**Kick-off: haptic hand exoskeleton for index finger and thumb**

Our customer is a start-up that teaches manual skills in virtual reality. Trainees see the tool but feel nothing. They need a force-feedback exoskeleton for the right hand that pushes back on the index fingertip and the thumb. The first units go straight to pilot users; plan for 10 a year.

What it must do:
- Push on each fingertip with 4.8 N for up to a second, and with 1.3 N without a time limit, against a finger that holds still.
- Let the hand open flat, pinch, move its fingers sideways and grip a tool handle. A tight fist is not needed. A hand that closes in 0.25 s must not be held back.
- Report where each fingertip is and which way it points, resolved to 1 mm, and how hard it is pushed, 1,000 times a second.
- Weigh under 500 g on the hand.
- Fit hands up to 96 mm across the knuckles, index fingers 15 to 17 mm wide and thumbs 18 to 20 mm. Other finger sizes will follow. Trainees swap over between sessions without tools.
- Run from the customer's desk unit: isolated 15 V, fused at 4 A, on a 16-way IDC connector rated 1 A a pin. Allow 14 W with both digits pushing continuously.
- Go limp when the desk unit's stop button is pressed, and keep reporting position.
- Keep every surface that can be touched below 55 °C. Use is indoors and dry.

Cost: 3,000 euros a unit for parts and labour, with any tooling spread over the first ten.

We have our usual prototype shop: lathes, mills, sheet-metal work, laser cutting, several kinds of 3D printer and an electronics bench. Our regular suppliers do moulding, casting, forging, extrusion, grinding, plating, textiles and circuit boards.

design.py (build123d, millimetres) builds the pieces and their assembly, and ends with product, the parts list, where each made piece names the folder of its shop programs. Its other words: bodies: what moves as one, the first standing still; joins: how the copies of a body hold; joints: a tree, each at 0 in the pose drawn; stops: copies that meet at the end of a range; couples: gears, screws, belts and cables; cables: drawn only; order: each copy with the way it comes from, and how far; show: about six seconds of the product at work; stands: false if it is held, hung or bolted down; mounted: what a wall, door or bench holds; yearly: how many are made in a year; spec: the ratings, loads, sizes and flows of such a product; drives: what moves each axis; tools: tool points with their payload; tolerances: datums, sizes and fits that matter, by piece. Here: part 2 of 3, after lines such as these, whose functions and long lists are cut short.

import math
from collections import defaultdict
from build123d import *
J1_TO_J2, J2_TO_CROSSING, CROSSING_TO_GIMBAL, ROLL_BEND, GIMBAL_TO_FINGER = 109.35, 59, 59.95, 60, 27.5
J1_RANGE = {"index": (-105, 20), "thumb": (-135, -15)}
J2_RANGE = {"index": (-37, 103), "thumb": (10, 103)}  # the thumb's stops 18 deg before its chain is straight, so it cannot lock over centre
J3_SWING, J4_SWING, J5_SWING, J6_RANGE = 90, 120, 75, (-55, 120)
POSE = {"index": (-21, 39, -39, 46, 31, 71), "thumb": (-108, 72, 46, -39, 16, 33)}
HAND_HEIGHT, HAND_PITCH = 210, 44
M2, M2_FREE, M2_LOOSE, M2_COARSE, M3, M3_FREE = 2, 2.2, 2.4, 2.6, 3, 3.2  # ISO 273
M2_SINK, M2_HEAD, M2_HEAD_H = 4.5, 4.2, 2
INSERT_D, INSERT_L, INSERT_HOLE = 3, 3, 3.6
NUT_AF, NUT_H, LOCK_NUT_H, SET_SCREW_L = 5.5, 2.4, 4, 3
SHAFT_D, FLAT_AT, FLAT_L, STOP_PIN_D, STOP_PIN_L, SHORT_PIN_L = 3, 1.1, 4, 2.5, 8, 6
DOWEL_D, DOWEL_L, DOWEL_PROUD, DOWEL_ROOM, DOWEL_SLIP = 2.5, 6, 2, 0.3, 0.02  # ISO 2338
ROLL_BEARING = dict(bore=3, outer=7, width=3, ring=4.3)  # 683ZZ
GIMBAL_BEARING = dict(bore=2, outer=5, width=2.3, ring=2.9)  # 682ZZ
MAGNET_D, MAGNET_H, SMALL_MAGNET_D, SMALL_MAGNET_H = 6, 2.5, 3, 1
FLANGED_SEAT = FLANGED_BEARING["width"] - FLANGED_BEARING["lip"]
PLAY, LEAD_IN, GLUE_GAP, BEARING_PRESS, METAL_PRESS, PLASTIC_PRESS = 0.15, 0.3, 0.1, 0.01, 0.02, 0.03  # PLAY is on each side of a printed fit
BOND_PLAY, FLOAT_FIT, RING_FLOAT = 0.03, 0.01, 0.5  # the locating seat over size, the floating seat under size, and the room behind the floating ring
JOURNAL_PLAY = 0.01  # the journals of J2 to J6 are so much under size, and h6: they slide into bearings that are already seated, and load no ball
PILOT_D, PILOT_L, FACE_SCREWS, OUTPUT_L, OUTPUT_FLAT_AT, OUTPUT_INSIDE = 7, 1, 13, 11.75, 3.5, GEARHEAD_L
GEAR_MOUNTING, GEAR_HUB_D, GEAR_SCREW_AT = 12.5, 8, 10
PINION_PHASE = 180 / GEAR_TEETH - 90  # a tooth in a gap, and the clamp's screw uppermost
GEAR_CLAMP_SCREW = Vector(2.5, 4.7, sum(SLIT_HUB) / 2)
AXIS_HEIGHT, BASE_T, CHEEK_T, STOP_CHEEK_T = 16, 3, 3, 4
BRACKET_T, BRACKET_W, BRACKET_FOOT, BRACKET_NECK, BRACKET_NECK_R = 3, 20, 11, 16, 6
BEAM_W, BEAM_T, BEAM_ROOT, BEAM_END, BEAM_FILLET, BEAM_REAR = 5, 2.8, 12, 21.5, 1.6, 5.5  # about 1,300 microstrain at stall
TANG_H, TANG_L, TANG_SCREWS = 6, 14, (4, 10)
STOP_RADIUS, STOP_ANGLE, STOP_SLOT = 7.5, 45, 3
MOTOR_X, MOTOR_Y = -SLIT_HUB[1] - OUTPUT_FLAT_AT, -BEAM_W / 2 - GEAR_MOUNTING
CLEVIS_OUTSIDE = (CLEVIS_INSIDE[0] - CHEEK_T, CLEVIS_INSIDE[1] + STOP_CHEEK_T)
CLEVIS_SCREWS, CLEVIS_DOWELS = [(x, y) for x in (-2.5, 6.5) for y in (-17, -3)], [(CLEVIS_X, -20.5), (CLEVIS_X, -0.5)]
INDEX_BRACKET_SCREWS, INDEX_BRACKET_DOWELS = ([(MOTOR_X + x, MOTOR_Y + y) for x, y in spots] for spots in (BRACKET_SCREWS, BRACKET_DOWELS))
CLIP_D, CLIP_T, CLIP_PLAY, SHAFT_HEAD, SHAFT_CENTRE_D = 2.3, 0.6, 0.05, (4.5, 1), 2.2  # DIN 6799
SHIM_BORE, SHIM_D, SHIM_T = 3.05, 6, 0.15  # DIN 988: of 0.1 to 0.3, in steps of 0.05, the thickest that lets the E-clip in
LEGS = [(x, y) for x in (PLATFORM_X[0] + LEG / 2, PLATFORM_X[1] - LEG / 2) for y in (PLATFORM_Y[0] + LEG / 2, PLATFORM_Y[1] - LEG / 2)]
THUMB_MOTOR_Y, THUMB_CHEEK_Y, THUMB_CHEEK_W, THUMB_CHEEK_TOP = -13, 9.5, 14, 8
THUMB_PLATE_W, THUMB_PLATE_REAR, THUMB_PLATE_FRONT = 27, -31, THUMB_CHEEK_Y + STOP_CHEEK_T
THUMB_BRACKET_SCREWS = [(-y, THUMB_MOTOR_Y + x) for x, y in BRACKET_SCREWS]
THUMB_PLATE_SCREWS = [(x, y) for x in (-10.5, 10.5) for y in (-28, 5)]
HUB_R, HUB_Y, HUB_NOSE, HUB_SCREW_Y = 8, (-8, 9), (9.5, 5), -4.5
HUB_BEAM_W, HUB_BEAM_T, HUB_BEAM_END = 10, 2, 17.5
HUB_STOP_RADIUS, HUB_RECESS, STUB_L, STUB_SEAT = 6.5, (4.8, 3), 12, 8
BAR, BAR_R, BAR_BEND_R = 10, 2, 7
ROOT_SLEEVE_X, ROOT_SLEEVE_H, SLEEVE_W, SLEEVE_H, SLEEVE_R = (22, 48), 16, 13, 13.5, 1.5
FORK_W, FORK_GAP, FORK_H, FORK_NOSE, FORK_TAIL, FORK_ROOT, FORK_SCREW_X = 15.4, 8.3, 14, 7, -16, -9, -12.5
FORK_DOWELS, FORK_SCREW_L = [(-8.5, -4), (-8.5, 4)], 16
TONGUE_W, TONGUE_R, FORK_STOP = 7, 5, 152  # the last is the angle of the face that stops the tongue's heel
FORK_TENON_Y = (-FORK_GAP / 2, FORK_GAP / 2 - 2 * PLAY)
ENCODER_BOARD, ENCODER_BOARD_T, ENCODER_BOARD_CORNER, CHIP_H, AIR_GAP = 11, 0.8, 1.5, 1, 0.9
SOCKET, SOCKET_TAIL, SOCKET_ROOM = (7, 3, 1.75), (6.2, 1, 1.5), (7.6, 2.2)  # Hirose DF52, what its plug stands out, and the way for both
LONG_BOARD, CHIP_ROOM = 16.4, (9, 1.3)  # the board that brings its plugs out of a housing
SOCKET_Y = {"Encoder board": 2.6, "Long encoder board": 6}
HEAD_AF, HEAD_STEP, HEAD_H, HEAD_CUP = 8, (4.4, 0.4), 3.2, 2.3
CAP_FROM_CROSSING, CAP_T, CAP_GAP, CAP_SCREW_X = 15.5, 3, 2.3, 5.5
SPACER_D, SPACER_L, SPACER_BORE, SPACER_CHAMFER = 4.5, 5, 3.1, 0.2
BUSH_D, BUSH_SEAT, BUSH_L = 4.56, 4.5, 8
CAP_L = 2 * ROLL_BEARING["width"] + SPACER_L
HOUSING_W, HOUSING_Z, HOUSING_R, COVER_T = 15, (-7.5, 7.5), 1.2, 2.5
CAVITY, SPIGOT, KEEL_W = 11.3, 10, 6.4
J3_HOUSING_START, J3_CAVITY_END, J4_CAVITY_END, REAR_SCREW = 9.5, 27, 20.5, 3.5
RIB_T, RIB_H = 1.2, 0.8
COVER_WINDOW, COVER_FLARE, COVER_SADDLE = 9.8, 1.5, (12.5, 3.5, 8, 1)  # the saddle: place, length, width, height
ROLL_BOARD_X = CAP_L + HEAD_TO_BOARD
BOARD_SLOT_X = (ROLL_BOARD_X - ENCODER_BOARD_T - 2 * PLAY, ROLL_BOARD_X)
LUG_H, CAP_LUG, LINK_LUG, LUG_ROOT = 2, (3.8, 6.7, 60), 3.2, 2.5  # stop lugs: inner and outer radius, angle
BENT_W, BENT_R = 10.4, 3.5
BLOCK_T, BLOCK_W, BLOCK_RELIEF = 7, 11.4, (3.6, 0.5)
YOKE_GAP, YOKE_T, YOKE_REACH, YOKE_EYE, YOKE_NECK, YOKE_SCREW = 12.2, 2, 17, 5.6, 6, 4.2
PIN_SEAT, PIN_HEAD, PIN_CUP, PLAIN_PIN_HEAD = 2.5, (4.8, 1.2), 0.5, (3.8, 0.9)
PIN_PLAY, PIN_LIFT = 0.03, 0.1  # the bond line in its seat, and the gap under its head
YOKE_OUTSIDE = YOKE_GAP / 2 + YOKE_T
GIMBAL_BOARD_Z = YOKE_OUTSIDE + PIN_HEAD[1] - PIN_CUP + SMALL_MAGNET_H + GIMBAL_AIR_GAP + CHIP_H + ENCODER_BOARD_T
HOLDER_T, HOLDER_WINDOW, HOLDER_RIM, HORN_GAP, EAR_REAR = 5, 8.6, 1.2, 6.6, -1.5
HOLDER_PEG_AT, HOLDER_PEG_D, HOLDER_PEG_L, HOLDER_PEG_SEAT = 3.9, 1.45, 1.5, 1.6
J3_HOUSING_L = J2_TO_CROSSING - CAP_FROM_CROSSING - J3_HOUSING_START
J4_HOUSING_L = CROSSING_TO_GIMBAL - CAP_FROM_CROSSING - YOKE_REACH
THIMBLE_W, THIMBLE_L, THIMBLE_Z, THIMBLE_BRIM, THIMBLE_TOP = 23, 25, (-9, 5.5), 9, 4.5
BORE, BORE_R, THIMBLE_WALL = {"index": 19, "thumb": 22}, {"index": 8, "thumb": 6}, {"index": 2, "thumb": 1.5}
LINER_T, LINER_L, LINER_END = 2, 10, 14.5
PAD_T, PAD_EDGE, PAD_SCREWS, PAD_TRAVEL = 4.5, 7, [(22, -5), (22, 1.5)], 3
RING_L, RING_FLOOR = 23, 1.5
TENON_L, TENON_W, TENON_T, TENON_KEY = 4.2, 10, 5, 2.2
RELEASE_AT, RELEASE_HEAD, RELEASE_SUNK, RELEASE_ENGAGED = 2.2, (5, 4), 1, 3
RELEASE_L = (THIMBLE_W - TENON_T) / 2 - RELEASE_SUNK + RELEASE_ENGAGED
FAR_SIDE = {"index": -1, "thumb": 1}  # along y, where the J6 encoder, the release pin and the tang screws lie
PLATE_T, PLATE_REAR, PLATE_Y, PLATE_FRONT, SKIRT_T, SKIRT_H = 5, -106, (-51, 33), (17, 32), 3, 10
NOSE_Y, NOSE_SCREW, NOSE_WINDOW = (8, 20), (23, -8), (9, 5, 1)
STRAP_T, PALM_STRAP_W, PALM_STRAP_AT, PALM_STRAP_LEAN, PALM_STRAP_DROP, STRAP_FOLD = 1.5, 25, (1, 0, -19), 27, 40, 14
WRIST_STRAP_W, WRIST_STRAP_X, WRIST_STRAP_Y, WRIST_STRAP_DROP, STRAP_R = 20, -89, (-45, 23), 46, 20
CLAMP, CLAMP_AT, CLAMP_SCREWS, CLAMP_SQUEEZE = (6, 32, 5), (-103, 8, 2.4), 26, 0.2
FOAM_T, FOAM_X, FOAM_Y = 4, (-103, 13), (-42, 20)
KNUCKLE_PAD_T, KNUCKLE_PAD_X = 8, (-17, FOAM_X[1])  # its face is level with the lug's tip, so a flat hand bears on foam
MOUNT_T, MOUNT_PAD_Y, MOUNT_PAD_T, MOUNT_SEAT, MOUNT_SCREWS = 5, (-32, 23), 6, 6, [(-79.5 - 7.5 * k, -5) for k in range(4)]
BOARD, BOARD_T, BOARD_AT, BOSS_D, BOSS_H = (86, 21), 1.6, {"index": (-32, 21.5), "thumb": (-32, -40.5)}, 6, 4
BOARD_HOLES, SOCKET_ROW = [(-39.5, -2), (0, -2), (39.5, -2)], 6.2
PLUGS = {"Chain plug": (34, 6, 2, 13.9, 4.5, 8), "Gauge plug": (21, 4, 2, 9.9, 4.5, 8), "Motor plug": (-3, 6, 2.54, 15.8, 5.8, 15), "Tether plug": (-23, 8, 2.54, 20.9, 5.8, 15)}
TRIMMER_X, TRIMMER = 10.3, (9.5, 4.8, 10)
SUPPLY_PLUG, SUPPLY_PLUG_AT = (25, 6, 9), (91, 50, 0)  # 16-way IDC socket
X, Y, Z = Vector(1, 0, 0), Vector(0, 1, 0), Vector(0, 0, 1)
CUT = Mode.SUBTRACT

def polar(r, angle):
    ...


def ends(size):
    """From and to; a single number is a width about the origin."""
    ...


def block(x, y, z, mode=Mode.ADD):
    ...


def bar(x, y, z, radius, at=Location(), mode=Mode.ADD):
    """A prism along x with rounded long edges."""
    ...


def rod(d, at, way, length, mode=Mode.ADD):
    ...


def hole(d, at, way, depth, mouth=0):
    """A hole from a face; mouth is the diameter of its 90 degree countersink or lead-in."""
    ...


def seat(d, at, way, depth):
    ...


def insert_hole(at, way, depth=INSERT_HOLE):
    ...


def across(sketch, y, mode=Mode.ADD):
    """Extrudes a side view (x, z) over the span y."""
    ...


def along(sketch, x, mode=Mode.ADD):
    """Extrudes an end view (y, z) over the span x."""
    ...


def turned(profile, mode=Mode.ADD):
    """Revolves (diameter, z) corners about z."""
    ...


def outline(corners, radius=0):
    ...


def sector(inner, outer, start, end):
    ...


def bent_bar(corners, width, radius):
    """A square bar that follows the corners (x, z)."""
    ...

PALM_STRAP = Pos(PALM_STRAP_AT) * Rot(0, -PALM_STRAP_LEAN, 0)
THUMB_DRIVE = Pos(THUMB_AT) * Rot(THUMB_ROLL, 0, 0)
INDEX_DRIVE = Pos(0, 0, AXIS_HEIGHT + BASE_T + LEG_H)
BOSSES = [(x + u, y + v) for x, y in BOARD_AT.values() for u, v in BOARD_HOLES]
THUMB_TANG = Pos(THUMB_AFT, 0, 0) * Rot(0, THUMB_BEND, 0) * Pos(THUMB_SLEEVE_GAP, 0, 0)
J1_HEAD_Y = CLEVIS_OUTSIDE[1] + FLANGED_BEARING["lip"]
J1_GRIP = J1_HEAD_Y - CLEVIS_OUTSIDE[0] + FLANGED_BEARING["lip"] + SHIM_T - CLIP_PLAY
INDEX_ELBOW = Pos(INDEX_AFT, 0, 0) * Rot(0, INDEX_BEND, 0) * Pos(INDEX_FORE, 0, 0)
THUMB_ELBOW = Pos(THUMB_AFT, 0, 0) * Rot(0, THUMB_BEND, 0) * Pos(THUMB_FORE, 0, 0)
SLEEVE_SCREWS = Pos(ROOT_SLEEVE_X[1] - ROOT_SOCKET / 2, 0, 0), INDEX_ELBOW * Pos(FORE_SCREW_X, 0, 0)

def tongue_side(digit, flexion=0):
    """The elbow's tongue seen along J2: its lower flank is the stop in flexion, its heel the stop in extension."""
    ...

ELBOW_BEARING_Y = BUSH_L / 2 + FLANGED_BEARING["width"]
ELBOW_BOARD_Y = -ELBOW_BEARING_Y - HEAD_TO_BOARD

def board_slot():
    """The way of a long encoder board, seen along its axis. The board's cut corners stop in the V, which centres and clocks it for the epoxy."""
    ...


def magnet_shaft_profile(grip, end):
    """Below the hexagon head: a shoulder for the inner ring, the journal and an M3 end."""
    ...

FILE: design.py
def magnet_shaft(grip, end):
    profile = magnet_shaft_profile(grip, end)
    with BuildPart() as shaft:
        with BuildSketch(Plane.XY.offset(HEAD_STEP[1])):
            RegularPolygon(HEAD_AF / 2, 6, major_radius=False)
        extrude(amount=HEAD_H)
        turned([(0, HEAD_STEP[1]), *profile, (0, profile[-1][1])])
        hole(MAGNET_D + GLUE_GAP, (0, 0, HEAD_STEP[1] + HEAD_H), -Z, HEAD_CUP)
    return shaft.part


ELBOW_PIN, ROLL_SHAFT = (2 * ELBOW_BEARING_Y, NUT_H + 0.5), (CAP_L + BUSH_L, LOCK_NUT_H + 1)


def make_elbow_pin():
    return magnet_shaft(*ELBOW_PIN)


# ---------------------------------------------------------------- roll joints
def make_roll_shaft():
    return magnet_shaft(*ROLL_SHAFT)


def shaft_tube(d, length):
    with BuildPart() as tube:
        rod(d, (0, 0, 0), Z, length)
        chamfer(tube.edges().filter_by(GeomType.CIRCLE), SPACER_CHAMFER)
        hole(SPACER_BORE, (0, 0, 0), Z, length)
    return tube.part


def make_spacer():
    return shaft_tube(SPACER_D, SPACER_L)


def make_knurled_bush():
    """Lies in a printed link, so that the shaft's nut clamps through steel alone."""
    return shaft_tube(BUSH_D, BUSH_L)


CAP_SEATS = [(0, X, ROLL_BEARING["outer"] + BOND_PLAY, ROLL_BEARING["width"]),  # place, way, diameter, depth
             (CAP_L, -X, ROLL_BEARING["outer"] - FLOAT_FIT, ROLL_BEARING["width"] + RING_FLOAT)]


def make_bearing_cap():
    """The front bearing locates the roll; the rear one floats clear of its shoulder, so the shaft's nut clamps the inner rings and loads no ball.
    Its spigot and flange are bonded into the housing with epoxy, so the cover carries no load."""
    inner, outer, angle = CAP_LUG
    with BuildPart() as cap:
        bar((0, CAP_T), HOUSING_W, HOUSING_Z, 2.5)
        chamfer(cap.faces().sort_by(Axis.X)[0].edges(), 0.8)
        bar((CAP_T, CAP_L), SPIGOT, SPIGOT, 0.6)
        chamfer(cap.faces().sort_by(Axis.X)[-1].edges(), 0.4)
        block((CAP_T, CAP_L), KEEL_W, (HOUSING_Z[0], 0))
        along(sector(inner, outer, 270 - angle / 2, 270 + angle / 2), (-LUG_H, 0))
        hole(ROLL_BEARING["outer"] - 1.1, (0, 0, 0), X, CAP_L)
        for x, way, d, depth in CAP_SEATS:
            seat(d, (x, 0, 0), way, depth)
        insert_hole((CAP_SCREW_X, 0, HOUSING_Z[0]), Z)
    return cap.part


def housing_box(length, cavity_end):
    """A channel, open below, with ledges for the cap's spigot and ribs for the encoder board."""
    bottom, top = HOUSING_Z
    bar((CAP_T, length), HOUSING_W, (bottom - COVER_T, top), HOUSING_R)
    block((0, length), HOUSING_W, (bottom - COVER_T, bottom), CUT)
    block((CAP_T, CAP_L), SPIGOT + 2 * PLAY, (-SPIGOT / 2, SPIGOT / 2 + 2 * PLAY), CUT)
    block((CAP_T, CAP_L), KEEL_W + 2 * PLAY, (bottom, 0), CUT)
    block((CAP_L, cavity_end), CAVITY, (bottom, CAVITY / 2), CUT)
    front, rear = BOARD_SLOT_X
    for side in (-1, 1):
        for x in ((front - RIB_T, front), (rear, rear + RIB_T)):
            block(x, (side * (CAVITY / 2 - RIB_H), side * CAVITY / 2), (bottom, CAVITY / 2))
    along(board_slot(), BOARD_SLOT_X, CUT)
    block((rear, rear + SOCKET_ROOM[1]), SOCKET_ROOM[0], (0, top), CUT)
    insert_hole((length - REAR_SCREW, 0, bottom), Z)


J3_CAP = Pos(J2_TO_CROSSING - CAP_FROM_CROSSING, 0, 0) * Rot(0, 0, 180)


def j3_housing(digit):
    axis = J3_CAP.position.X
    with BuildPart() as housing:
        housing_box(J3_HOUSING_L, J3_CAVITY_END)
        across(Pos(axis, 0) * mirror(tongue_side(digit), about=Plane.YZ, mode=Mode.PRIVATE), TONGUE_W)
        seat(BUSH_SEAT, (axis, TONGUE_W / 2, 0), -Y, TONGUE_W)
    return housing.part


def make_j3_housing():
    return j3_housing("index")


def make_thumb_j3_housing():
    """Its heel is longer, and stops the elbow sooner."""
    return j3_housing("thumb")


def make_j4_housing():
    with BuildPart() as housing:
        housing_box(J4_HOUSING_L, J4_CAVITY_END)
        for y in (-YOKE_SCREW, YOKE_SCREW):
            insert_hole((J4_HOUSING_L, y, 0), -X)
    return housing.part


def housing_cover(length):
    """Its window flares, so that two fingernails reach the plug; the ribbon is tied to the saddle before it."""
    face, outside, (front, rear) = HOUSING_Z[0], HOUSING_Z[0] - COVER_T, (BOARD_SLOT_X[0], ROLL_BOARD_X + SOCKET_ROOM[1])
    x, saddle_l, saddle_w, saddle_h = COVER_SADDLE
    with BuildPart() as cover:
        bar((CAP_T - 1, length), HOUSING_W, (face - COVER_T, face + COVER_T), HOUSING_R)
        block((0, length), HOUSING_W, (face, 0), CUT)
        chamfer(cover.faces().sort_by(Axis.X)[-1].edges().sort_by(Axis.Z)[0], 0.6)
        across(outline([(front, face), (front, outside + COVER_FLARE), (front - COVER_FLARE, outside), (rear + COVER_FLARE, outside), (rear, outside + COVER_FLARE),
                        (rear, face)]), COVER_WINDOW, CUT)
        block((x - saddle_l / 2, x + saddle_l / 2), saddle_w, (outside - saddle_h, outside))
        chamfer(cover.faces().sort_by(Axis.Z)[0].edges(), 0.6)
        for x in (CAP_SCREW_X, length - REAR_SCREW):
            hole(M2_FREE, (x, 0, face - COVER_T), Z, COVER_T, M2_SINK)
    return cover.part


def make_j3_cover():
    return housing_cover(J3_HOUSING_L)


def make_j4_cover():
    return housing_cover(J4_HOUSING_L)


BENT_ENDS = [Rot(0, 0, 180) * Pos(CAP_FROM_CROSSING, 0, 0), Rot(0, ROLL_BEND, 0) * Pos(CAP_FROM_CROSSING, 0, 0)]


def make_bent_link():
    """The end with the wider lug is J3's."""
    leg = CAP_FROM_CROSSING - CAP_GAP
    with BuildPart() as link:
        bent_bar([(-leg, 0), (0, 0), polar(leg, -ROLL_BEND)], BENT_W, BENT_R)
        for end, side, swing in zip(BENT_ENDS, (-1, 1), (J3_SWING, J4_SWING)):
            way, at, lug = Plane(end).x_dir, lambda x: (end * Pos(x, 0, 0)).position, 180 - swing - CAP_LUG[2] / 2
            extrude(end * (Plane.YZ.offset(-CAP_GAP - LUG_ROOT) * sector(LINK_LUG, CAP_LUG[1], 90 - lug, 90 + lug)), amount=LUG_ROOT + LUG_H, dir=way)
            seat(BUSH_SEAT, at(-CAP_GAP), -way, BUSH_L - CAP_GAP)
            hole(M3_FREE, at(-BUSH_L), -way, ROLL_SHAFT[1] + 4 * PLAY)
            with BuildSketch(mode=Mode.PRIVATE) as trap:
                RegularPolygon((NUT_AF + PLAY) / 2, 6, major_radius=False)
                with Locations((side * BENT_W / 2, 0)):
                    Rectangle(BENT_W, NUT_AF + PLAY)
            extrude(end * (Plane.YZ.offset(-BUSH_L) * trap.sketch), amount=LOCK_NUT_H + 2 * PLAY, dir=-way, mode=CUT)
    return link.part


# ---------------------------------------------------------------- gimbal and thimble
def yoke_side():
    neck, base = YOKE_EYE / 2, YOKE_T - YOKE_REACH
    with BuildSketch(mode=Mode.PRIVATE) as side:
        with BuildLine():
            CenterArc((0, 0), neck, 0, 90)
            Line((0, neck), (-YOKE_NECK, neck))
            TangentArc((-YOKE_NECK, neck), (base, HOUSING_W / 2), tangent=(-1, 0))
            Polyline((base, HOUSING_W / 2), (-YOKE_REACH, HOUSING_W / 2), (-YOKE_REACH, 0))
            mirror(about=Plane.XZ)
        make_face()
    return side.sketch


def yoke_arms():
    extrude(yoke_side(), amount=YOKE_OUTSIDE, both=True)
    block((YOKE_T - YOKE_REACH, YOKE_EYE), HOUSING_W, YOKE_GAP, CUT)
    for way in (Z, -Z):
        seat(PIN_SEAT, way * YOKE_OUTSIDE, -way, YOKE_T)


def make_gimbal_yoke():
    with BuildPart() as yoke:
        yoke_arms()
        for y in (-YOKE_SCREW, YOKE_SCREW):
            hole(M2_FREE, (YOKE_T - YOKE_REACH, y, 0), -X, YOKE_T, M2_SINK)
    return yoke.part


def make_thimble_carrier():
    """A yoke with a tenon; thimbles of any size are pinned to it, and its cut corner lets them on one way only."""
    w, t = TENON_W / 2, TENON_T / 2
    with BuildPart() as carrier:
        yoke_arms()
        along(outline([(-w, -t), (w, -t), (w, t - TENON_KEY), (w - TENON_KEY, t), (-w, t)], 1), (-YOKE_REACH - TENON_L, -YOKE_REACH))
        hole(M2, (-YOKE_REACH - RELEASE_AT, 0, TENON_T / 2), -Z, TENON_T)
    return carrier.part


RELEASE_PROFILE = [(RELEASE_HEAD[0] - 2 * LEAD_IN, RELEASE_HEAD[1]), (RELEASE_HEAD[0], RELEASE_HEAD[1] - LEAD_IN), (RELEASE_HEAD[0], 0), (M2, 0),
                   (M2, LEAD_IN - RELEASE_L), (M2 - 2 * LEAD_IN, -RELEASE_L)]


def make_release_pin():
    """Turned by its knurled head, without a tool; its threaded tip draws the tenon against the mortise's wall."""
    with BuildPart() as pin:
        turned([(0, RELEASE_HEAD[1]), *RELEASE_PROFILE, (0, -RELEASE_L)])
    return pin.part


def make_gimbal_block():
    with BuildPart() as cross:
        block(BLOCK_T, BLOCK_W, BLOCK_W)
        for way in (Y, -Y, Z, -Z):
            seat(GIMBAL_BEARING["outer"] - BEARING_PRESS, way * BLOCK_W / 2, -way, GIMBAL_BEARING["width"])
            hole(BLOCK_RELIEF[0], way * BLOCK_W / 2, -way, GIMBAL_BEARING["width"] + BLOCK_RELIEF[1])
        hole(M2, (BLOCK_T / 2, 0, 0), -X, BLOCK_T)
        for k in (-HOLDER_PEG_AT, HOLDER_PEG_AT):  # for the J6 holder's peg, on a right or a left linkage
            hole(HOLDER_PEG_SEAT, (BLOCK_T / 2, k, k), -X, BLOCK_T)
    return cross.part


def gimbal_pin_profile(head):
    (d, h), shoulder, journal = head, BLOCK_W / 2 - YOKE_OUTSIDE, GIMBAL_BEARING["bore"] - JOURNAL_PLAY
    tip, body = shoulder - GIMBAL_BEARING["width"], PIN_SEAT - PIN_PLAY
    return [(d - 0.3, h), (d, h - 0.15), (d, PIN_LIFT), (body, PIN_LIFT), (body, shoulder), (journal, shoulder), (journal, tip + LEAD_IN), (journal - 2 * LEAD_IN, tip)]


def gimbal_pin(head, cup=0):
    """Slides in by hand until its shoulder meets the inner ring, and is bonded in the arm with a retaining compound of medium strength; a blade under its head lifts it out."""
    profile = gimbal_pin_profile(head)
    with BuildPart() as pin:
        turned([(0, head[1]), *profile, (0, profile[-1][1])])
        if cup:
            hole(SMALL_MAGNET_D + GLUE_GAP, (0, 0, head[1]), -Z, cup)
    return pin.part


def make_magnet_pin():
    return gimbal_pin(PIN_HEAD, PIN_CUP)


def make_gimbal_pin():
    return gimbal_pin(PLAIN_PIN_HEAD)


HOLDER_DECK = (YOKE_OUTSIDE + 4 * PLAY, GIMBAL_BOARD_Z - ENCODER_BOARD_T)


def encoder_holder():
    """Reaches round a yoke's eye, and slides off past the magnet with its board."""
    face, deck, rim, corner, slot = BLOCK_T / 2, HOLDER_DECK[1], ENCODER_BOARD / 2 + PLAY, ENCODER_BOARD_CORNER, PIN_HEAD[0] + 0.8
    block((face, face + HOLDER_T), BLOCK_W, (-BLOCK_W / 2, deck))
    block((-HOLDER_WINDOW / 2, face), BLOCK_W, HOLDER_DECK)
    block(HOLDER_WINDOW, HOLDER_WINDOW, (deck - CHIP_H - 2 * PLAY, deck), CUT)
    hole(slot, (0, 0, YOKE_OUTSIDE), Z, deck)
    block((-HOLDER_WINDOW, 0), slot, HOLDER_DECK, CUT)
    extrude(Pos(0, 0, deck) * outline([(rim + HOLDER_RIM, -BLOCK_W / 2), (rim + HOLDER_RIM, BLOCK_W / 2), (rim - corner, BLOCK_W / 2), (rim, BLOCK_W / 2 - corner),
                                      (rim, corner - BLOCK_W / 2), (rim - corner, -BLOCK_W / 2)]), amount=ENCODER_BOARD_T, dir=Z)
    hole(M2_FREE, (face + HOLDER_T, 0, 0), -X, HOLDER_T, M2_SINK)


def make_j5_holder():
    """Its horns clock it on the block and stop J5; its ears stop J6 in extension, short of the ribbons."""
    with BuildPart() as holder:
        encoder_holder()
        with BuildSketch(Plane.XY.offset(BLOCK_W / 2)):
            Rectangle(BLOCK_T / 2, BLOCK_W, align=(Align.MIN, Align.CENTER))
            Rectangle(BLOCK_T, HORN_GAP, mode=CUT)
            for side in (-1, 1):
                with Locations(Rot(0, 0, 180 + side * J5_SWING) * Pos(0, side * (YOKE_EYE - BLOCK_W) / 2)):
                    Rectangle(BLOCK_W, BLOCK_W, align=(Align.MIN, Align.CENTER), mode=CUT)
        extrude(amount=HOLDER_DECK[0] - BLOCK_W / 2)
        with BuildSketch(mode=Mode.PRIVATE) as ear:
            with Locations((EAR_REAR, HOLDER_DECK[0])):
                Rectangle(BLOCK_T / 2 - EAR_REAR, HOLDER_DECK[1] - HOLDER_DECK[0], align=Align.MIN)
            add(Rot(0, 0, 180 - J6_RANGE[0]) * yoke_side(), mode=CUT)
        for side in (-1, 1):
            across(ear.sketch, (side * BLOCK_W / 2, side * YOKE_OUTSIDE))
    return holder.part


def make_j6_holder():
    """A peg clocks it on the block. Its post is cut back to a wedge, whose flanks stop the carrier's arm in flexion."""
    with BuildPart() as holder:
        encoder_holder()
        for side in (-1, 1):
            extrude(Pos(0, 0, BLOCK_W / 2) * Rot(0, 0, side * J6_RANGE[1]) * yoke_side(), amount=HOLDER_DECK[0] - BLOCK_W / 2, dir=Z, mode=CUT)
        rod(HOLDER_PEG_D, (BLOCK_T / 2, HOLDER_PEG_AT, HOLDER_PEG_AT), -X, HOLDER_PEG_L)
    return holder.part


def thimble_width(digit):
    return max(THIMBLE_W, BORE[digit] + 2 * THIMBLE_WALL[digit])


def thimble_body(digit, length, opening):
    """The origin is on its top, x runs down past the finger, z to the fingertip, where the top runs on as a brim."""
    side, width, t, w, far = FAR_SIDE[digit], thimble_width(digit), TENON_T / 2, TENON_W / 2 + PLAY, TENON_T / 2 + 2 * PLAY
    with BuildSketch(Plane.XY.offset(THIMBLE_Z[0]), mode=Mode.PRIVATE) as section:
        Rectangle(length, width, align=(Align.MIN, Align.CENTER))
        fillet(section.vertices().group_by(Axis.X)[0], 2)
        fillet(section.vertices().group_by(Axis.X)[-1], 0.8)
        with Locations((THIMBLE_TOP, 0)):
            RectangleRounded(opening, BORE[digit], BORE_R[digit], align=(Align.MIN, Align.CENTER), mode=CUT)
    extrude(section.sketch, amount=THIMBLE_BRIM - THIMBLE_Z[0])
    block((THIMBLE_TOP + 1.5, length), width, (THIMBLE_Z[1], THIMBLE_BRIM), CUT)
    key = TENON_KEY - PLAY
    along(outline([(side * y, side * z) for y, z in ((t, -w), (t, w - key), (t - key, w), (-far, w), (-far, -w))]), (0, THIMBLE_TOP + 1), CUT)
    for d, floor in ((M2_FREE, 0), (RELEASE_HEAD[0] + 4 * PLAY, THIMBLE_W / 2 - RELEASE_SUNK)):
        hole(d, (RELEASE_AT, side * width / 2, 0), -side * Y, width / 2 - floor)


def make_index_thimble():
    """The finger pad slides in its slots, and is clamped where it presses the finger into the liner."""
    with BuildPart() as thimble:
        thimble_body("index", THIMBLE_L, 2 * THIMBLE_L)
        with BuildSketch(mode=Mode.PRIVATE) as slots:
            with Locations(*[(x - PAD_TRAVEL / 2, z) for x, z in PAD_SCREWS]):
                SlotCenterToCenter(PAD_TRAVEL, M2_FREE)
        across(slots.sketch, thimble_width("index"), CUT)
    return thimble.part


def make_thumb_thimble():
    with BuildPart() as thimble:
        thimble_body("thumb", RING_L, RING_L - THIMBLE_TOP - RING_FLOOR)
    return thimble.part


def make_finger_pad():
    bore = BORE["index"]
    with BuildPart() as pad:
        block((THIMBLE_L - PAD_EDGE, THIMBLE_L), bore, THIMBLE_Z)
        rod(bore + 4, (THIMBLE_L - PAD_T - bore / 2 - 2, 0, THIMBLE_Z[0]), Z, THIMBLE_L, CUT)
        for x, z in PAD_SCREWS:
            for way in (Y, -Y):
                insert_hole(Vector(x, 0, z) + way * bore / 2, -way)
    return pad.part


def liner(digit):
    """An arch of foam over the nail and down both sides, which keeps the thimble on; the fingertip itself bears on hard plastic."""
    with BuildPart() as arch:
        with BuildSketch():
            for inset, mode in ((0, Mode.ADD), (LINER_T, CUT)):
                with Locations((THIMBLE_TOP + inset, 0)):
                    RectangleRounded(2 * THIMBLE_L, BORE[digit] - 2 * inset, BORE_R[digit] - inset, align=(Align.MIN, Align.CENTER), mode=mode)
            Rectangle(2 * LINER_END, BORE[digit], mode=Mode.INTERSECT)
        extrude(amount=LINER_L)
    return arch.part


def make_index_liner():
    return liner("index")


def make_thumb_liner():
    return liner("thumb")


# ---------------------------------------------------------------- boards and plugs
def encoder_board(length):
    with BuildPart() as board:
        with BuildSketch() as shape:
            Rectangle(ENCODER_BOARD, length)
            chamfer(shape.vertices(), ENCODER_BOARD_CORNER)
        extrude(amount=ENCODER_BOARD_T)
    return board.part


def make_encoder_board():
    return encoder_board(ENCODER_BOARD)


def make_long_encoder_board():
    return encoder_board(LONG_BOARD)


def make_digit_board():
    with BuildPart() as board:
        with BuildSketch():
            Rectangle(*BOARD)
            with Locations(*BOARD_HOLES):
                Circle(M2_FREE / 2, mode=CUT)
        extrude(amount=BOARD_T)
    return board.part


def make_encoder_plug():
    with BuildPart() as plug:
        block(SOCKET[0], SOCKET[1], (0, SOCKET[2]))
        block(SOCKET_TAIL[0], (0, SOCKET[1] / 2 + SOCKET_TAIL[1]), (SOCKET[2] - SOCKET_TAIL[2], SOCKET[2]))
        for side in (-1, 1):  # the key ways between socket and plug
            block((side * 2.4, side * 2.7), (0, SOCKET[1]), (1, SOCKET[2]), CUT)
    return plug.part


def make_plug(name):
    """A keyed header with its crimp housing in it."""
    _, ways, pitch, length, depth, height = PLUGS[name]
    with BuildPart() as plug:
        block(length, depth, (0, 3.2))
        block(length - 0.8, (0.2 - depth / 2, depth / 2 - 1), (3.2, height))
        block((ways - 1) * pitch, (depth / 2 - 1, depth / 2), (3.2, 0.7 * height))
        with Locations((0, 0.2 - depth / 2, 0.45 * height)):
            with GridLocations(pitch, 1, ways, 1):
                Box(1, 1, 0.25 * height, mode=CUT)
    return plug.part


def make_supply_plug():
    length, depth, height = SUPPLY_PLUG
    with BuildPart() as plug:
        block(length, depth, (0, height))
        block(3.8, (depth / 2, depth / 2 + 0.8), (0, height - 3))  # key
    return plug.part


def make_trimmer():
    with BuildPart() as trimmer:
        block(TRIMMER[0], TRIMMER[1], (0, TRIMMER[2]))
        rod(2.2, (3.4, 1, TRIMMER[2]), Z, 1.5)
        block((3.15, 3.65), TRIMMER[1], (TRIMMER[2] + 0.8, TRIMMER[2] + 1.5), CUT)
    return trimmer.part


# ---------------------------------------------------------------- standard parts
def hex_socket(af, z, depth):
    with BuildSketch(Plane.XY.offset(z), mode=Mode.PRIVATE) as key:
        RegularPolygon(af / 2, 6, major_radius=False)
    extrude(key.sketch, amount=-depth, mode=CUT)


def shank(d, length):
    return [(d, 0.12 * d - length), (0.76 * d, -length), (0, -length)]


def make_cap_screw(length):
    with BuildPart() as screw:
        turned([(0, 2), (3.5, 2), (3.8, 1.8), (3.8, 0), (M2, 0), *shank(M2, length)])
        hex_socket(1.5, 2, 1.1)
    return screw.part


def make_sunk_screw(length):
    with BuildPart() as screw:
        turned([(0, 0), (4.48, 0), (M2, -1.24), *shank(M2, length)])
        hex_socket(1.3, 0, 0.88)
    return screw.part


def make_pan_screw(length):
    with BuildPart() as screw:
        turned([(0, 1.6), (2.4, 1.6), (4, 0.72), (4, 0), (M2, 0), *shank(M2, length)])
        block(2.1, 0.5, (0.65, 1.6), CUT)
        block(0.5, 2.1, (0.65, 1.6), CUT)
    return screw.part


def make_set_screw():
    with BuildPart() as screw:
        turned([(0, 0), (M3, 0), *shank(M3, SET_SCREW_L)])
        hex_socket(1.5, 0, 1.17)
    return screw.part


def make_nut(locking=False):
    with BuildPart() as nut:
        with BuildSketch():
            RegularPolygon(NUT_AF / 2, 6, major_radius=False)
            Circle(M3 / 2, mode=CUT)
        extrude(amount=NUT_H)
        if locking:
            turned([(M3, NUT_H), (5.2, NUT_H), (4.4, LOCK_NUT_H), (M3, LOCK_NUT_H)])
    return nut.part


def make_insert():
    with BuildPart() as insert:
        turned([(M2, 0), (INSERT_D, 0), (INSERT_D, -INSERT_L), (M2, -INSERT_L)])
    return insert.part


def make_round(d, length):
    """A dowel pin or a disc magnet."""
    with BuildPart() as pin:
        rod(d, (0, 0, 0), Z, length)
        chamfer(pin.edges().filter_by(GeomType.CIRCLE), 0.15)
    return pin.part


def make_e_clip():
    with BuildPart() as clip:
        with BuildSketch():
            Circle(3)
            Circle(CLIP_D / 2, mode=CUT)
            Rectangle(3, 1.95, align=(Align.MIN, Align.CENTER), mode=CUT)
        extrude(amount=CLIP_T)
    return clip.part


def make_shim():
    with BuildPart() as shim:
        rod(SHIM_D, (0, 0, 0), Z, SHIM_T)
        hole(SHIM_BORE, (0, 0, 0), Z, SHIM_T)
    return shim.part


def make_inner_ring(bore, width, ring, **_):
    with BuildPart() as inner:
        turned([(bore, 0), (ring, 0), (ring, width), (bore, width)])
    return inner.part


def make_outer_ring(outer, width, ring, flange=0, lip=0, **_):
    """With its shields, which lie a little behind the faces; balls and cage are left out"""
    inside, land = ring + 0.06, outer * 0.85
    rim = [(outer, width - lip), (flange, width - lip), (flange, width)] if flange else [(outer, width)]
    with BuildPart() as part:
        turned([(inside, 0.3), (land, 0.3), (land, 0), (outer, 0), *rim, (land, width), (land, width - 0.3), (inside, width - 0.3)])
    return part.part


# ---------------------------------------------------------------- where each copy lies, what joins it, and the order of assembly
PLACES, BODIES, JOINS, ORDER, JOINTS, STOPS, FRAMES, PLUGGED = defaultdict(list), defaultdict(list), [], [], [], [], {}, {}
HAND = Pos(0, 0, HAND_HEIGHT) * Rot(0, HAND_PITCH, 0) * Rot(0, 0, 180)


def point(frame, *at):
    return [round(v, 4) for v in (frame * Pos(*at)).position]


def heading(frame, way):
    return [round(v, 6) for v in (frame * Pos(way)).position - frame.position]


def on(frame, at, up, x=None):
    """A place in a frame, with the piece's z along up."""
    return frame * Plane(at, x_dir=x, z_dir=up).location


def fit(piece, body, place, **joins):
    """Adds a copy to a body and gives its name; joins are kind=copy."""
    PLACES[piece].append(place)
    name = f"{piece}-{len(PLACES[piece])}"
    BODIES[body].append(name)
    JOINS.extend([name, other, kind] for kind, other in joins.items())
    return name

def put(names, frame=None, way=None, travel=20):
    step = {"put": [names] if isinstance(names, str) else list(names)}
    return step | ({"from": heading(frame, way), "travel": travel} if frame else {})


def group(name, *steps):
    ORDER.append({"group": name, "steps": list(steps)})
    return "@" + name


def fasten(piece, body, frame, spots, up, travel=20, **joins):
    """Screws or inserts that go in from one side."""
    return put([fit(piece, body, on(frame, at, up), **joins) for at in spots], frame, up, travel)


def inserts(host, body, frame, spots, up):
    return fasten("Insert", body, frame, spots, up, 8, press=host)


def bearing(kind, place, host, outer_body, inner_body, join="press"):
    """Both rings, put into the host from their +z side. A bonded ring's epoxy cures with its shaft in place and the nut tight, which sets it square."""
    outer, inner = fit(f"{kind} outer ring", outer_body, place, **{join: host}), fit(f"{kind} inner ring", inner_body, place)
    return inner, put([outer, inner], place, Z, 8)


def encoder(name, piece, body, place, host):
    """An encoder board, bonded to its host, with its plugs: the chain comes in at +y and leaves at -y."""
    # Only the sockets are soldered; each is one piece with the plug that is pulled out of it
    # A bead of silicone ties each ribbon to the wall or saddle beside its plug, and takes the loop's pull; it is left out
    board = fit(piece, body, place, glue=host)
    sockets = [place * Rot(0, 0, turn) * Pos(0, SOCKET_Y[piece], 0) * Rot(0, 180, 0) for turn in (0, 180)]
    PLUGGED[name] = [(body, socket * Pos(0, SOCKET[1] / 2 + SOCKET_TAIL[1], SOCKET[2] - SOCKET_TAIL[2] / 2)) for socket in sockets]
    return group(f"{name} encoder", put(board), put([fit("Encoder plug", body, socket, solder=board) for socket in sockets], place, -Z, 5))


def with_magnet(name, piece, body, place, magnet, floor, **joins):
    shaft = fit(piece, body, place, **joins)
    return shaft, group(name, put(shaft), put(fit(magnet, body, place * Pos(0, 0, floor), glue=shaft), place, Z, 5))


def hinge(digit, n, frame, way, limits, stop, upper_stop=None, **more):
    name, now = f"{digit} J{n}", POSE[digit][n - 1]
    travel = [limit - now for limit in limits]
    JOINTS.append({"name": name, "type": "hinge", "on": f"{digit} link {n - 1}" if n > 1 else "frame", "moves": f"{digit} link {n}",
                   "at": point(frame, 0, 0, 0), "axis": heading(frame, way), "range": travel, **more})
    STOPS.extend({"joint": name, "at": at, "between": pair} for at, pair in zip(travel, (stop, upper_stop or stop)))


def roll_joint(name, cap_at, end_at, side, bent, bent_body, body, piece, cover, length, board_turn):
    """A shaft that is fast in the bent link, and the housing that turns on it."""
    width, floor = ROLL_BEARING["width"], HOUSING_Z[0]
    cap = fit("Bearing cap", body, cap_at)
    _, front_step = bearing("Roll bearing", on(cap_at, (width, 0, 0), -X), cap, body, bent_body, "glue")
    _, rear_step = bearing("Roll bearing", on(cap_at, (CAP_L - width, 0, 0), X), cap, body, bent_body)  # pushed in by a finger, up to the spacer
    cartridge = group(f"{name} cap", put(cap), inserts(cap, body, cap_at, [(CAP_SCREW_X, 0, floor)], -Z), front_step,
                      put(fit("Spacer", bent_body, on(end_at, (width, 0, 0), X)), cap_at, X, 12), rear_step)
    _, shaft_group = with_magnet(f"{name} shaft", "Roll shaft", bent_body, on(end_at, (CAP_L, 0, 0), X), "Magnet", HEAD_STEP[1] + HEAD_H - HEAD_CUP)
    housing = fit(piece, body, cap_at, glue=cap)
    far_end = (inserts(housing, body, cap_at, [(length, y, 0) for y in (-YOKE_SCREW, YOKE_SCREW)], X) if piece == "J4 housing" else
               put(fit("Knurled bush", body, on(cap_at, (J3_CAP.position.X, -BUSH_L / 2, 0), Y), press=housing), cap_at, Y, 10))
    box = group(f"{name} housing", put(housing), inserts(housing, body, cap_at, [(length - REAR_SCREW, 0, floor)], -Z), far_end)
    return cap, housing, [
        put(fit("Lock nut", bent_body, on(end_at, (-BUSH_L, 0, 0), -X, Y)), end_at, Y * side, 12),
        put(fit("Knurled bush", bent_body, on(end_at, (-BUSH_L, 0, 0), X), press=bent), end_at, X, 10),
        put(cartridge, cap_at, X, 8), put(shaft_group, cap_at, X, 28), put(box, cap_at, X, 20),
        put(encoder(name, "Long encoder board", body, on(cap_at, (ROLL_BOARD_X, 0, 0), -X, Y) * Rot(0, 0, board_turn), housing), cap_at, -Z, 20),
        put(fit(cover, body, cap_at), cap_at, -Z, 4),
        fasten("Sunk screw 5", body, cap_at, [(x, 0, floor - COVER_T) for x in (CAP_SCREW_X, length - REAR_SCREW)], -Z, 8)]


def gimbal_axis(name, yoke_at, block_at, yoke, yoke_body, cross, body, board_x):
    """Bearings, holder, pins and encoder of one gimbal axis, which is z of both places."""
    _, steps = zip(*(bearing("Gimbal bearing", on(block_at, way * (BLOCK_W / 2 - GIMBAL_BEARING["width"]), way), cross, body, yoke_body) for way in (Z, -Z)))
    holder = fit(f"{name.split()[-1]} holder", body, block_at)
    sensed, pin_group = with_magnet(f"{name} pin", "Magnet pin", yoke_body, on(yoke_at, Z * YOKE_OUTSIDE, Z), "Small magnet", PIN_HEAD[1] - PIN_CUP, glue=yoke)
    plain = fit("Gimbal pin", yoke_body, on(yoke_at, -Z * YOKE_OUTSIDE, -Z), glue=yoke)
    board = encoder(name, "Encoder board", body, on(block_at, Z * GIMBAL_BOARD_Z, -Z, board_x), holder)
    return holder, steps, [put(holder, block_at, X, 14), fasten("Sunk screw 8", body, block_at, [(BLOCK_T / 2 + HOLDER_T, 0, 0)], X, 10)], [
        put(pin_group, block_at, Z, 12), put(plain, block_at, -Z, 8), put(board, block_at, Z, 5)]


def finger_pad(body, at):
    pad, sides = fit("Finger pad", body, at), lambda width, way: [Vector(x, 0, z) + way * width / 2 for x, z in PAD_SCREWS]
    return [put(group("finger pad", put(pad), *(inserts(pad, body, at, sides(BORE["index"], way), way) for way in (Y, -Y))), at, X, 10),
            *(fasten("Pan screw", body, at, sides(thimble_width("index"), way), way, 8) for way in (Y, -Y))]


def index_link(body, root, beam):
    """The bent bar, bonded into its two sleeves; gives the sleeve at the elbow and the whole."""
    link, (rear, fore) = fit("Index link", body, root), (root * at for at in SLEEVE_SCREWS)
    root_sleeve, sleeve = fit("Root sleeve", body, root, glue=link), fit("Elbow sleeve", body, root * INDEX_ELBOW, glue=link)
    JOINS.append([root_sleeve, beam, "glue"])
    return sleeve, group("index link", put(link), *(inserts(link, body, at, [-Z * BAR / 2], -Z) for at in (rear, fore)),
                         put(root_sleeve, rear, -X, 14), fasten("Sunk screw 6", body, rear, [-Z * ROOT_SLEEVE_H / 2], -Z, 8),
                         put(sleeve, fore, X, 18), fasten("Sunk screw 5", body, fore, [-Z * SLEEVE_H / 2], -Z, 8))


def linkage(digit, root, elbow, tenon, first):
    """Everything from the first link to the thimble; root is the first link's frame on J1, tenon its piece that goes into the fork."""
    q, side, link = POSE[digit], FAR_SIDE[digit], {n: f"{digit} link {n}" for n in range(1, 7)}
    fork_at = root * elbow
    l2 = fork_at * Rot(0, q[1], 0)
    l3 = l2 * Pos(J2_TO_CROSSING, 0, 0) * Rot(q[2], 0, 0)
    l4 = l3 * Rot(0, ROLL_BEND, 0) * Rot(q[3], 0, 0)
    centre = l4 * Pos(CROSSING_TO_GIMBAL, 0, 0)
    l5 = centre * Rot(0, 0, q[4])
    l6 = l5 * Rot(0, q[5], 0)
    thimble_at, quarter = l6 * Pos(YOKE_REACH, 0, 0), Plane((0, 0, 0), x_dir=-X, z_dir=Y * side).location
    FRAMES[digit] = dict(root=root, elbow=fork_at, l2=l2, l3=l3, l4=l4, l5=l5, l6=l6)

    bent = fit("Bent link", link[3], l3)
    cap3, housing3, steps3 = roll_joint(f"{digit} J3", l2 * J3_CAP, l3 * BENT_ENDS[0], -1, bent, link[3], link[2],
                                        "J3 housing" if digit == "index" else "Thumb J3 housing", f"{digit.title()} J3 cover", J3_HOUSING_L, 0)
    cap4, _, steps4 = roll_joint(f"{digit} J4", l4 * Pos(CAP_FROM_CROSSING, 0, 0), l3 * BENT_ENDS[1], 1, bent, link[3], link[4], "J4 housing", "J4 cover", J4_HOUSING_L, 180)

    yoke, carrier, cross = fit("Gimbal yoke", link[4], centre), fit("Thimble carrier", link[6], l6 * quarter), fit("Gimbal block", link[5], l5)
    yoke_spots = [(YOKE_T - YOKE_REACH, y, 0) for y in (-YOKE_SCREW, YOKE_SCREW)]
    holder5, bearings5, holding5, pins5 = gimbal_axis(f"{digit} J5", centre, l5, yoke, link[4], cross, link[5], -X * side)
    holder6, bearings6, holding6, pins6 = gimbal_axis(f"{digit} J6", l6 * quarter, l5 * quarter, carrier, link[6], cross, link[5], Y)
    gimbal = group(f"{digit} gimbal block", put(cross), *bearings5, *bearings6, *holding5, *holding6)

    thimble = fit(f"{digit.title()} thimble", link[6], thimble_at)
    lining = fit(f"{digit.title()} liner", link[6], thimble_at * Pos(0, 0, (sum(THIMBLE_Z) - LINER_L) / 2), glue=thimble)
    tip = group(f"{digit} thimble", put(thimble), put(lining, thimble_at, -Z, 14), *(finger_pad(link[6], thimble_at) if digit == "index" else ()))
    pinned = [put(tip, l6, X, 6), fasten("Release pin", link[6], thimble_at, [(RELEASE_AT, side * (THIMBLE_W / 2 - RELEASE_SUNK), 0)], side * Y, 14)]

    fork, cover = fit("Elbow fork", link[1], fork_at, glue=tenon), fit("Elbow cover", link[1], fork_at)
    _, elbow_bearings = zip(*(bearing(kind, on(fork_at, way * BUSH_L / 2, way), fork, link[1], link[2], join)
                              for kind, way, join in (("Flanged bearing", -Y, "glue"), ("Floating bearing", Y, "press"))))
    _, pin_group = with_magnet(f"{digit} elbow pin", "Elbow pin", link[2], on(l2, -Y * ELBOW_BEARING_Y, -Y), "Magnet", HEAD_STEP[1] + HEAD_H - HEAD_CUP)
    dowels = fasten("Dowel", link[1], fork_at, [(x, DOWEL_PROUD - DOWEL_L - FORK_W / 2, z) for x, z in FORK_DOWELS], Y, 6, press=cover)
    JOINS.extend([dowel, fork, "press"] for dowel in dowels["put"])
    cover_group = group(f"{digit} elbow cover", put(cover), inserts(cover, link[1], fork_at, [(FORK_SCREW_X, -FORK_W / 2, 0)], Y), dowels,
                        put(encoder(f"{digit} J2", "Long encoder board", link[1], on(fork_at, Y * ELBOW_BOARD_Y, Y, -X), cover), fork_at, -Z, 20))

    # J2 to J6 swing freely, and the wearer's fingertip in the thimble holds them.
    # The index J2 clears the hand plate to its end with the arch raised and rolled aside; J5 and J6 each have their whole swing with the other near its middle.
    hinge(digit, 2, fork_at, Y, J2_RANGE[digit], [housing3, fork], holds_by="hand", **({"after": {"index J1": -40, "index J3": -45}} if digit == "index" else {}))
    hinge(digit, 3, l3, X, ends(2 * J3_SWING), [bent, cap3], holds_by="hand")
    hinge(digit, 4, l4, X, ends(2 * J4_SWING), [cap4, bent], holds_by="hand")
    hinge(digit, 5, l5, Z, ends(2 * J5_SWING), [holder5, yoke], holds_by="hand", after={f"{digit} J6": 30 - q[5]})
    hinge(digit, 6, l6, Y, J6_RANGE, [carrier, holder5], [carrier, holder6], holds_by="hand", after={f"{digit} J5": -q[4]})
    return group(f"{digit} linkage", put(bent), *steps3, *steps4,
                 put(yoke, centre, X, 5), fasten("Sunk screw 5", link[4], centre, yoke_spots, X, 25), put(gimbal, centre, X, 20), *pins5, put(carrier, l6, X, 14), *pins6, *pinned,
                 put(fork, fork_at, -X, 18), *elbow_bearings, put(pin_group, fork_at, -Y, 22),
                 put(fit("Elbow nut, thread lock", link[2], on(l2, Y * ELBOW_BEARING_Y, Y)), fork_at, Y, 6),
                 put(first, fork_at, -X, 12), put(cover_group, fork_at, -Y, 8),
                 fasten("Cap screw 16", link[1], fork_at, [(FORK_SCREW_X, FORK_TENON_Y[1], 0)], Y))


def gearmotor(digit, at, body, flat):
    """The gearmotor on its bracket; its shaft is x, and flat the place whose -x the shaft's flat faces."""
    bracket, gearhead = fit("Motor bracket", "frame", at), fit(f"{digit.title()} gearhead", "frame", at)
    shaft = fit(f"{digit.title()} output shaft", body, flat)
    FRAMES[f"{digit} motor"] = at
    unit = [gearhead, fit(f"{digit.title()} motor", "frame", at), fit(f"{digit.title()} motor encoder", "frame", at), shaft]
    return shaft, [put(bracket), put(unit, at, -X, 25), fasten("Sunk screw 6", "frame", at, [(BRACKET_T, y, 0) for y in ends(FACE_SCREWS)], X)]


def set_screw(body, frame, at):
    return fasten("Set screw, thread lock", body, frame, [Vector(at) - X * (FLAT_AT + SET_SCREW_L)], -X, 10)


def gauges(beam, body, frame, x, thickness):
    return [put(fit("Strain gauge", body, on(frame, X * x + way * thickness / 2, way, X), glue=beam), frame, way, 12) for way in (Z, -Z)]


def tang_screws(digit, at):
    side = FAR_SIDE[digit]
    return fasten("Sunk screw 8", f"{digit} link 1", at, [(x, side * SLEEVE_W / 2, 0) for x in TANG_SCREWS], side * Y, 12)


def index_drive():
    at, body, q = HAND * INDEX_DRIVE, "index link 1", POSE["index"][0]
    root, apex = at * Rot(0, q, 0), at * Pos(0, MOTOR_Y, 0)
    pinion_at = on(apex * Rot(q + PINION_PHASE, 0, 0), (0, 0, 0), -X, Y)
    output, mounting = gearmotor("index", apex * Pos(MOTOR_X, 0, 0), "index pinion", pinion_at * Pos(0, 0, -MOTOR_X))
    pinion = fit("Mitre pinion", "index pinion", pinion_at, clamp=output)
    motor = group("index motor", *mounting, put(fit("Gear clamp", "index pinion", pinion_at, clamp=pinion), at, X, 12), put(pinion, at, X, 12),
                  fasten("Cap screw 6", "index pinion", pinion_at, [GEAR_CLAMP_SCREW], X, 10))
    clevis, beam, gear_at = fit("Clevis", "frame", at), fit("Sensor beam", body, root), on(root, Y * MOTOR_Y, Y, -Z)
    gauged = group("index beam", put(beam), *gauges(beam, body, root, (BEAM_ROOT + BEAM_END) / 2, BEAM_T))
    rings, (far_bearing, near_bearing) = zip(*(bearing("Flanged bearing", on(at, Y * y - way * FLANGED_SEAT, way), clevis, "frame", body) for y, way in zip(CLEVIS_OUTSIDE, (-Y, Y))))
    shaft_at = on(root, Y * J1_HEAD_Y, Y, X)
    shim_at = shaft_at * Pos(0, 0, -J1_GRIP - CLIP_PLAY)
    shaft, (x, z) = fit("J1 shaft", body, shaft_at), polar(STOP_RADIUS, STOP_ANGLE)
    JOINS.extend([ring, shaft, "press"] for ring in rings)  # a light push fit between head and E-clip
    pin = fit("Stop pin", "frame", on(at, (x, CLEVIS_OUTSIDE[1], z), -Y), press=clevis)
    # The near bearing goes onto the bare shaft first, up to its head, by a tube on the inner ring. Both go into the clevis under a stepped punch that bears
    # on flange and head, with the far bearing's two rings on a hollow anvil: no press force passes through balls or beam.
    spindle = group("index J1 shaft", put(shaft), put(near_bearing["put"], at, -Y, 40))
    pivot = group("index clevis", put(clevis), far_bearing, put(gauged) | {"path": [heading(at, -Y * CHEEK_T), heading(at, Z * 25)]},
                  put(fit("Mitre gear", body, gear_at), at, Z, 20), put(spindle, at, Y, 40), put(fit("Shim", body, shim_at), at, -Y, 6),
                  put(fit("E-clip", body, shim_at * Pos(0, 0, -CLIP_T), snap=shaft), root, -X, 8), put(pin, at, Y, 10),
                  set_screw(body, root, (0, 0, 0)), set_screw(body, gear_at, Z * GEAR_SCREW_AT))
    under = lambda spots: [(x, y, -AXIS_HEIGHT - BASE_T) for x, y in spots]
    platform = fit("Platform", "frame", at * Pos(0, 0, -AXIS_HEIGHT))
    dowels = lambda spots: put([fit("Dowel", "frame", at * Pos(spot), press=platform) for spot in under(spots)], at, -Z, 8)
    drive = group("index drive", put(platform), put(pivot, at, Z, 10), dowels(CLEVIS_DOWELS), fasten("Sunk screw 6", "frame", at, under(CLEVIS_SCREWS), -Z, 12),
                  put(motor, at, -X, 20), dowels(INDEX_BRACKET_DOWELS), fasten("Cap screw 6", "frame", at, under(INDEX_BRACKET_SCREWS), -Z, 12))
    hinge("index", 1, at, Y, J1_RANGE["index"], [beam, pin])
    JOINTS.append({"name": "index pinion", "type": "hinge", "on": "frame", "moves": "index pinion", "at": point(apex, 0, 0, 0), "axis": heading(apex, X)})
    chain = linkage("index", root, INDEX_ELBOW, *index_link(body, root, beam))
    return [put(drive, HAND, Z, 10), fasten("Cap screw 10", "frame", at, [(x, y, -AXIS_HEIGHT) for x, y in LEGS], Z, 14)], [
        put(chain, root, X, 18), tang_screws("index", root * Pos(ROOT_SLEEVE_X[0], 0, 0))]


def thumb_drive():
    """The hub sits on the gearhead's own shaft, and its stub runs in the plate's cheek."""
    at, body = HAND * THUMB_DRIVE, "thumb link 1"
    root, outside = at * Rot(0, POSE["thumb"][0], 0), THUMB_PLATE_FRONT
    hub, plate, mount = fit("Thumb hub", body, root), fit("Thumb plate", "frame", at), fit("Thumb mount", "frame", HAND)
    stub = fit("Stub pin", body, on(root, Y * (outside + 1), -Y), press=hub)
    gauged = group("thumb hub", put(hub), put(stub, root, Y, 12), *gauges(hub, body, root, (HUB_NOSE[0] + HUB_BEAM_END) / 2, HUB_BEAM_T))
    _, mounting = gearmotor("thumb", at * Pos(0, THUMB_MOTOR_Y, 0) * Rot(0, 0, 90), body, on(root, Y * THUMB_MOTOR_Y, -Y, X))
    motor = group("thumb motor", *mounting, put(gauged, at, Y, 12), set_screw(body, root, Y * HUB_SCREW_Y))
    ring, bearing_step = bearing("Flanged bearing", on(at, Y * (outside - FLANGED_SEAT), Y), plate, "frame", body, "glue")
    JOINS.append([ring, stub, "press"])  # a light push fit
    pin = fit("Short stop pin", "frame", on(at, (0, outside, -HUB_STOP_RADIUS), -Y), press=plate)
    drive = group("thumb drive", put(plate), bearing_step, put(pin, at, Y, 10), put(motor, at, -Y, 12),
                  fasten("Cap screw 6", "frame", at, [(x, y, -AXIS_HEIGHT - BASE_T) for x, y in THUMB_BRACKET_SCREWS], -Z, 12))
    seated = group("thumb mount", put(mount), inserts(mount, "frame", at, [(x, y, -AXIS_HEIGHT - BASE_T) for x, y in THUMB_PLATE_SCREWS], Z))
    hinge("thumb", 1, at, Y, J1_RANGE["thumb"], [hub, pin])
    first = fit("Thumb link", body, root * THUMB_ELBOW, glue=hub)
    chain = linkage("thumb", root, THUMB_ELBOW, first, first)
    return [put(seated, HAND, Y, 15), fasten("Mount screw", "frame", HAND, [(x, PLATE_Y[1] + MOUNT_T - M2_HEAD_H, z) for x, z in MOUNT_SCREWS], Y, 12),
            put(drive, at, Z, 10), fasten("Cap screw 6", "frame", at, [(x, y, -AXIS_HEIGHT) for x, y in THUMB_PLATE_SCREWS], Z, 10)], [
        put(chain, root * THUMB_TANG, X, 18), tang_screws("thumb", root * THUMB_TANG)]


def digit_board(digit):
    at = FRAMES[f"{digit} board"] = HAND * Pos(*BOARD_AT[digit], BOSS_H)
    board = fit("Digit board", "frame", at)
    # Only the headers are soldered; each is one piece with the plug that is pulled out of it
    parts = [fit(name, "frame", at * Pos(x, SOCKET_ROW, BOARD_T), solder=board) for name, x in [*((name, size[0]) for name, size in PLUGS.items()), ("Trimmer", TRIMMER_X)]]
    return [put(group(f"{digit} board", put(board), put(parts, at, Z, 5)), at, Z, 25), fasten("Pan screw", "frame", at, [(x, y, BOARD_T) for x, y in BOARD_HOLES], Z)]


def hand():
    near = PLATE_Y[1]
    plate, lug = fit("Hand plate", "frame", HAND), fit("Knuckle lug", "frame", HAND)
    lug_group = group("knuckle lug", put(lug), inserts(lug, "frame", HAND, [(NOSE_SCREW[0], near - SKIRT_T, NOSE_SCREW[1])], Y))
    clamp_at, clamp_screws = HAND * Pos(CLAMP_AT), [Y * y for y in ends(CLAMP_SCREWS)]
    pad = fit("Foam pad", "frame", HAND * Pos(sum(FOAM_X) / 2, sum(FOAM_Y) / 2, -PLATE_T - FOAM_T), glue=plate)
    knuckle_pad = fit("Knuckle pad", "frame", HAND * Pos(sum(KNUCKLE_PAD_X) / 2, sum(FOAM_Y) / 2, -PLATE_T - FOAM_T - KNUCKLE_PAD_T), glue=pad)
    steps = [put(plate), inserts(plate, "frame", HAND, [(x, y, 0) for x, y in LEGS] + [(x, y, BOSS_H) for x, y in BOSSES], Z), inserts(plate, "frame", clamp_at, clamp_screws, Z),
             inserts(plate, "frame", HAND, [(x, near, z) for x, z in MOUNT_SCREWS], Y),
             put(lug_group, HAND, -Z, 20), fasten("Pan screw", "frame", HAND, [(NOSE_SCREW[0], near - NOSE_WINDOW[2], NOSE_SCREW[1])], Y, 8),
             put(pad, HAND, -Z, 30), put(knuckle_pad, HAND, -Z, 30)]
    palm = fit("Palm strap", "frame", HAND * PALM_STRAP, sew=plate)
    steps += [put(name) | {"in_place": "threaded"} for name in (palm, fit("Wrist strap", "frame", HAND * Pos(WRIST_STRAP_X, 0, 0), sew=plate))]
    steps.append(put(fit("Pull tab", "frame", on(HAND, Y * (near - SKIRT_T - STRAP_T), -Y, X), sew=palm), HAND, -Y, 5))
    (index, index_chain), (thumb, thumb_chain) = index_drive(), thumb_drive()
    steps += [*index, *thumb, *digit_board("index"), *digit_board("thumb"), *index_chain, *thumb_chain,
              put(fit("Supply plug", "frame", Pos(SUPPLY_PLUG_AT)), Location(), Y, 10),
              put(fit("Tether clamp", "frame", clamp_at), HAND, Z, 6), fasten("Sunk screw 8", "frame", clamp_at, [at + Z * CLAMP[2] for at in clamp_screws], Z, 10)]
    ORDER.extend(steps)


hand()

# ---------------------------------------------------------------- ribbons
GREY, RED_CORE = "#c6cad2 plastic", "#c0303c plastic"
GIMBAL_LOOP = [(12, 17, 2), (10, 22, 8), (3, 18, 13)]  # round the swing of yoke and carrier
TETHER_FOLD = [*(((x, 0, 0), (0, 1, 0)) for x in (9, 4, 0, -4)), ((-14, 0, 5), (0.1, 1, 0.1)), ((-19, -5, 19), (0.8, 0.8, 0.3)), ((-22, -28, 29), (1, 0, 0)),
               ((-36, -54, 12), (1, 0, -0.5))]  # from the clamp over the forearm: places, and the way its width lies


def ribbon(size, start, end, way=(), lead=(7, 7), twist=0, finish=GREY, marked=False):
    """A flat cable. start and end are a body and a plug's mouth, which faces its y;
    way lists a body, a frame and the points passed in it; a fourth item holds the ribbon's width along that direction."""
    cores, d, pitch = size
    mouth = lambda plug, out, sign: [plug[0], (plug[1] * Pos(0, out, 0)).position, Plane(plug[1]).y_dir * sign, Plane(plug[1]).x_dir]
    stations = [mouth(start, 0, 1), mouth(start, lead[0], 1),
                *([body, (frame * Pos(at)).position, None, Vector(heading(frame, held[0])) if held else None] for body, frame, points, *held in way for at in points),
                mouth(end, lead[1], -1), mouth(end, 0, -1)]
    for before, here, after in zip(stations, stations[1:], stations[2:]):
        if here[2] is None:
            here[2] = ((here[1] - before[1]).normalized() + (after[1] - here[1]).normalized()).normalized()
    square = lambda v, run: (v - run * v.dot(run)).normalized()
    fixed = [k for k, station in enumerate(stations) if station[3] is not None]
    for a, b in zip(fixed, fixed[1:]):
        widths = [stations[a][3]]
        for station in stations[a + 1:b + 1]:
            widths.append(square(widths[-1], station[2]))
        run, goal = stations[b][2], square(stations[b][3], stations[b][2])
        turn = (math.degrees(math.atan2(widths[-1].cross(goal).dot(run), widths[-1].dot(goal))) + 90) % 180 - 90
        for k, width in enumerate(widths[1:], 1):
            share = k / (b - a)
            stations[a + k][3] = width.rotate(Axis((0, 0, 0), stations[a + k][2]), turn * share + twist * math.sin(math.pi * share))
    digits = lambda v: [round(c, 3) for c in v]
    return [{"d": d, "finish": RED_CORE if marked and not core else finish,
             "through": [[body, digits(at + width * pitch * (core - (cores - 1) / 2)), digits(run)] for body, at, run, width in stations]} for core in range(cores)]


def board_plug(digit, name, shift=0):
    x, *_, height = PLUGS[name]
    return "frame", FRAMES[f"{digit} board"] * Pos(x + shift, SOCKET_ROW, BOARD_T + height) * Rot(90, 0, 0)
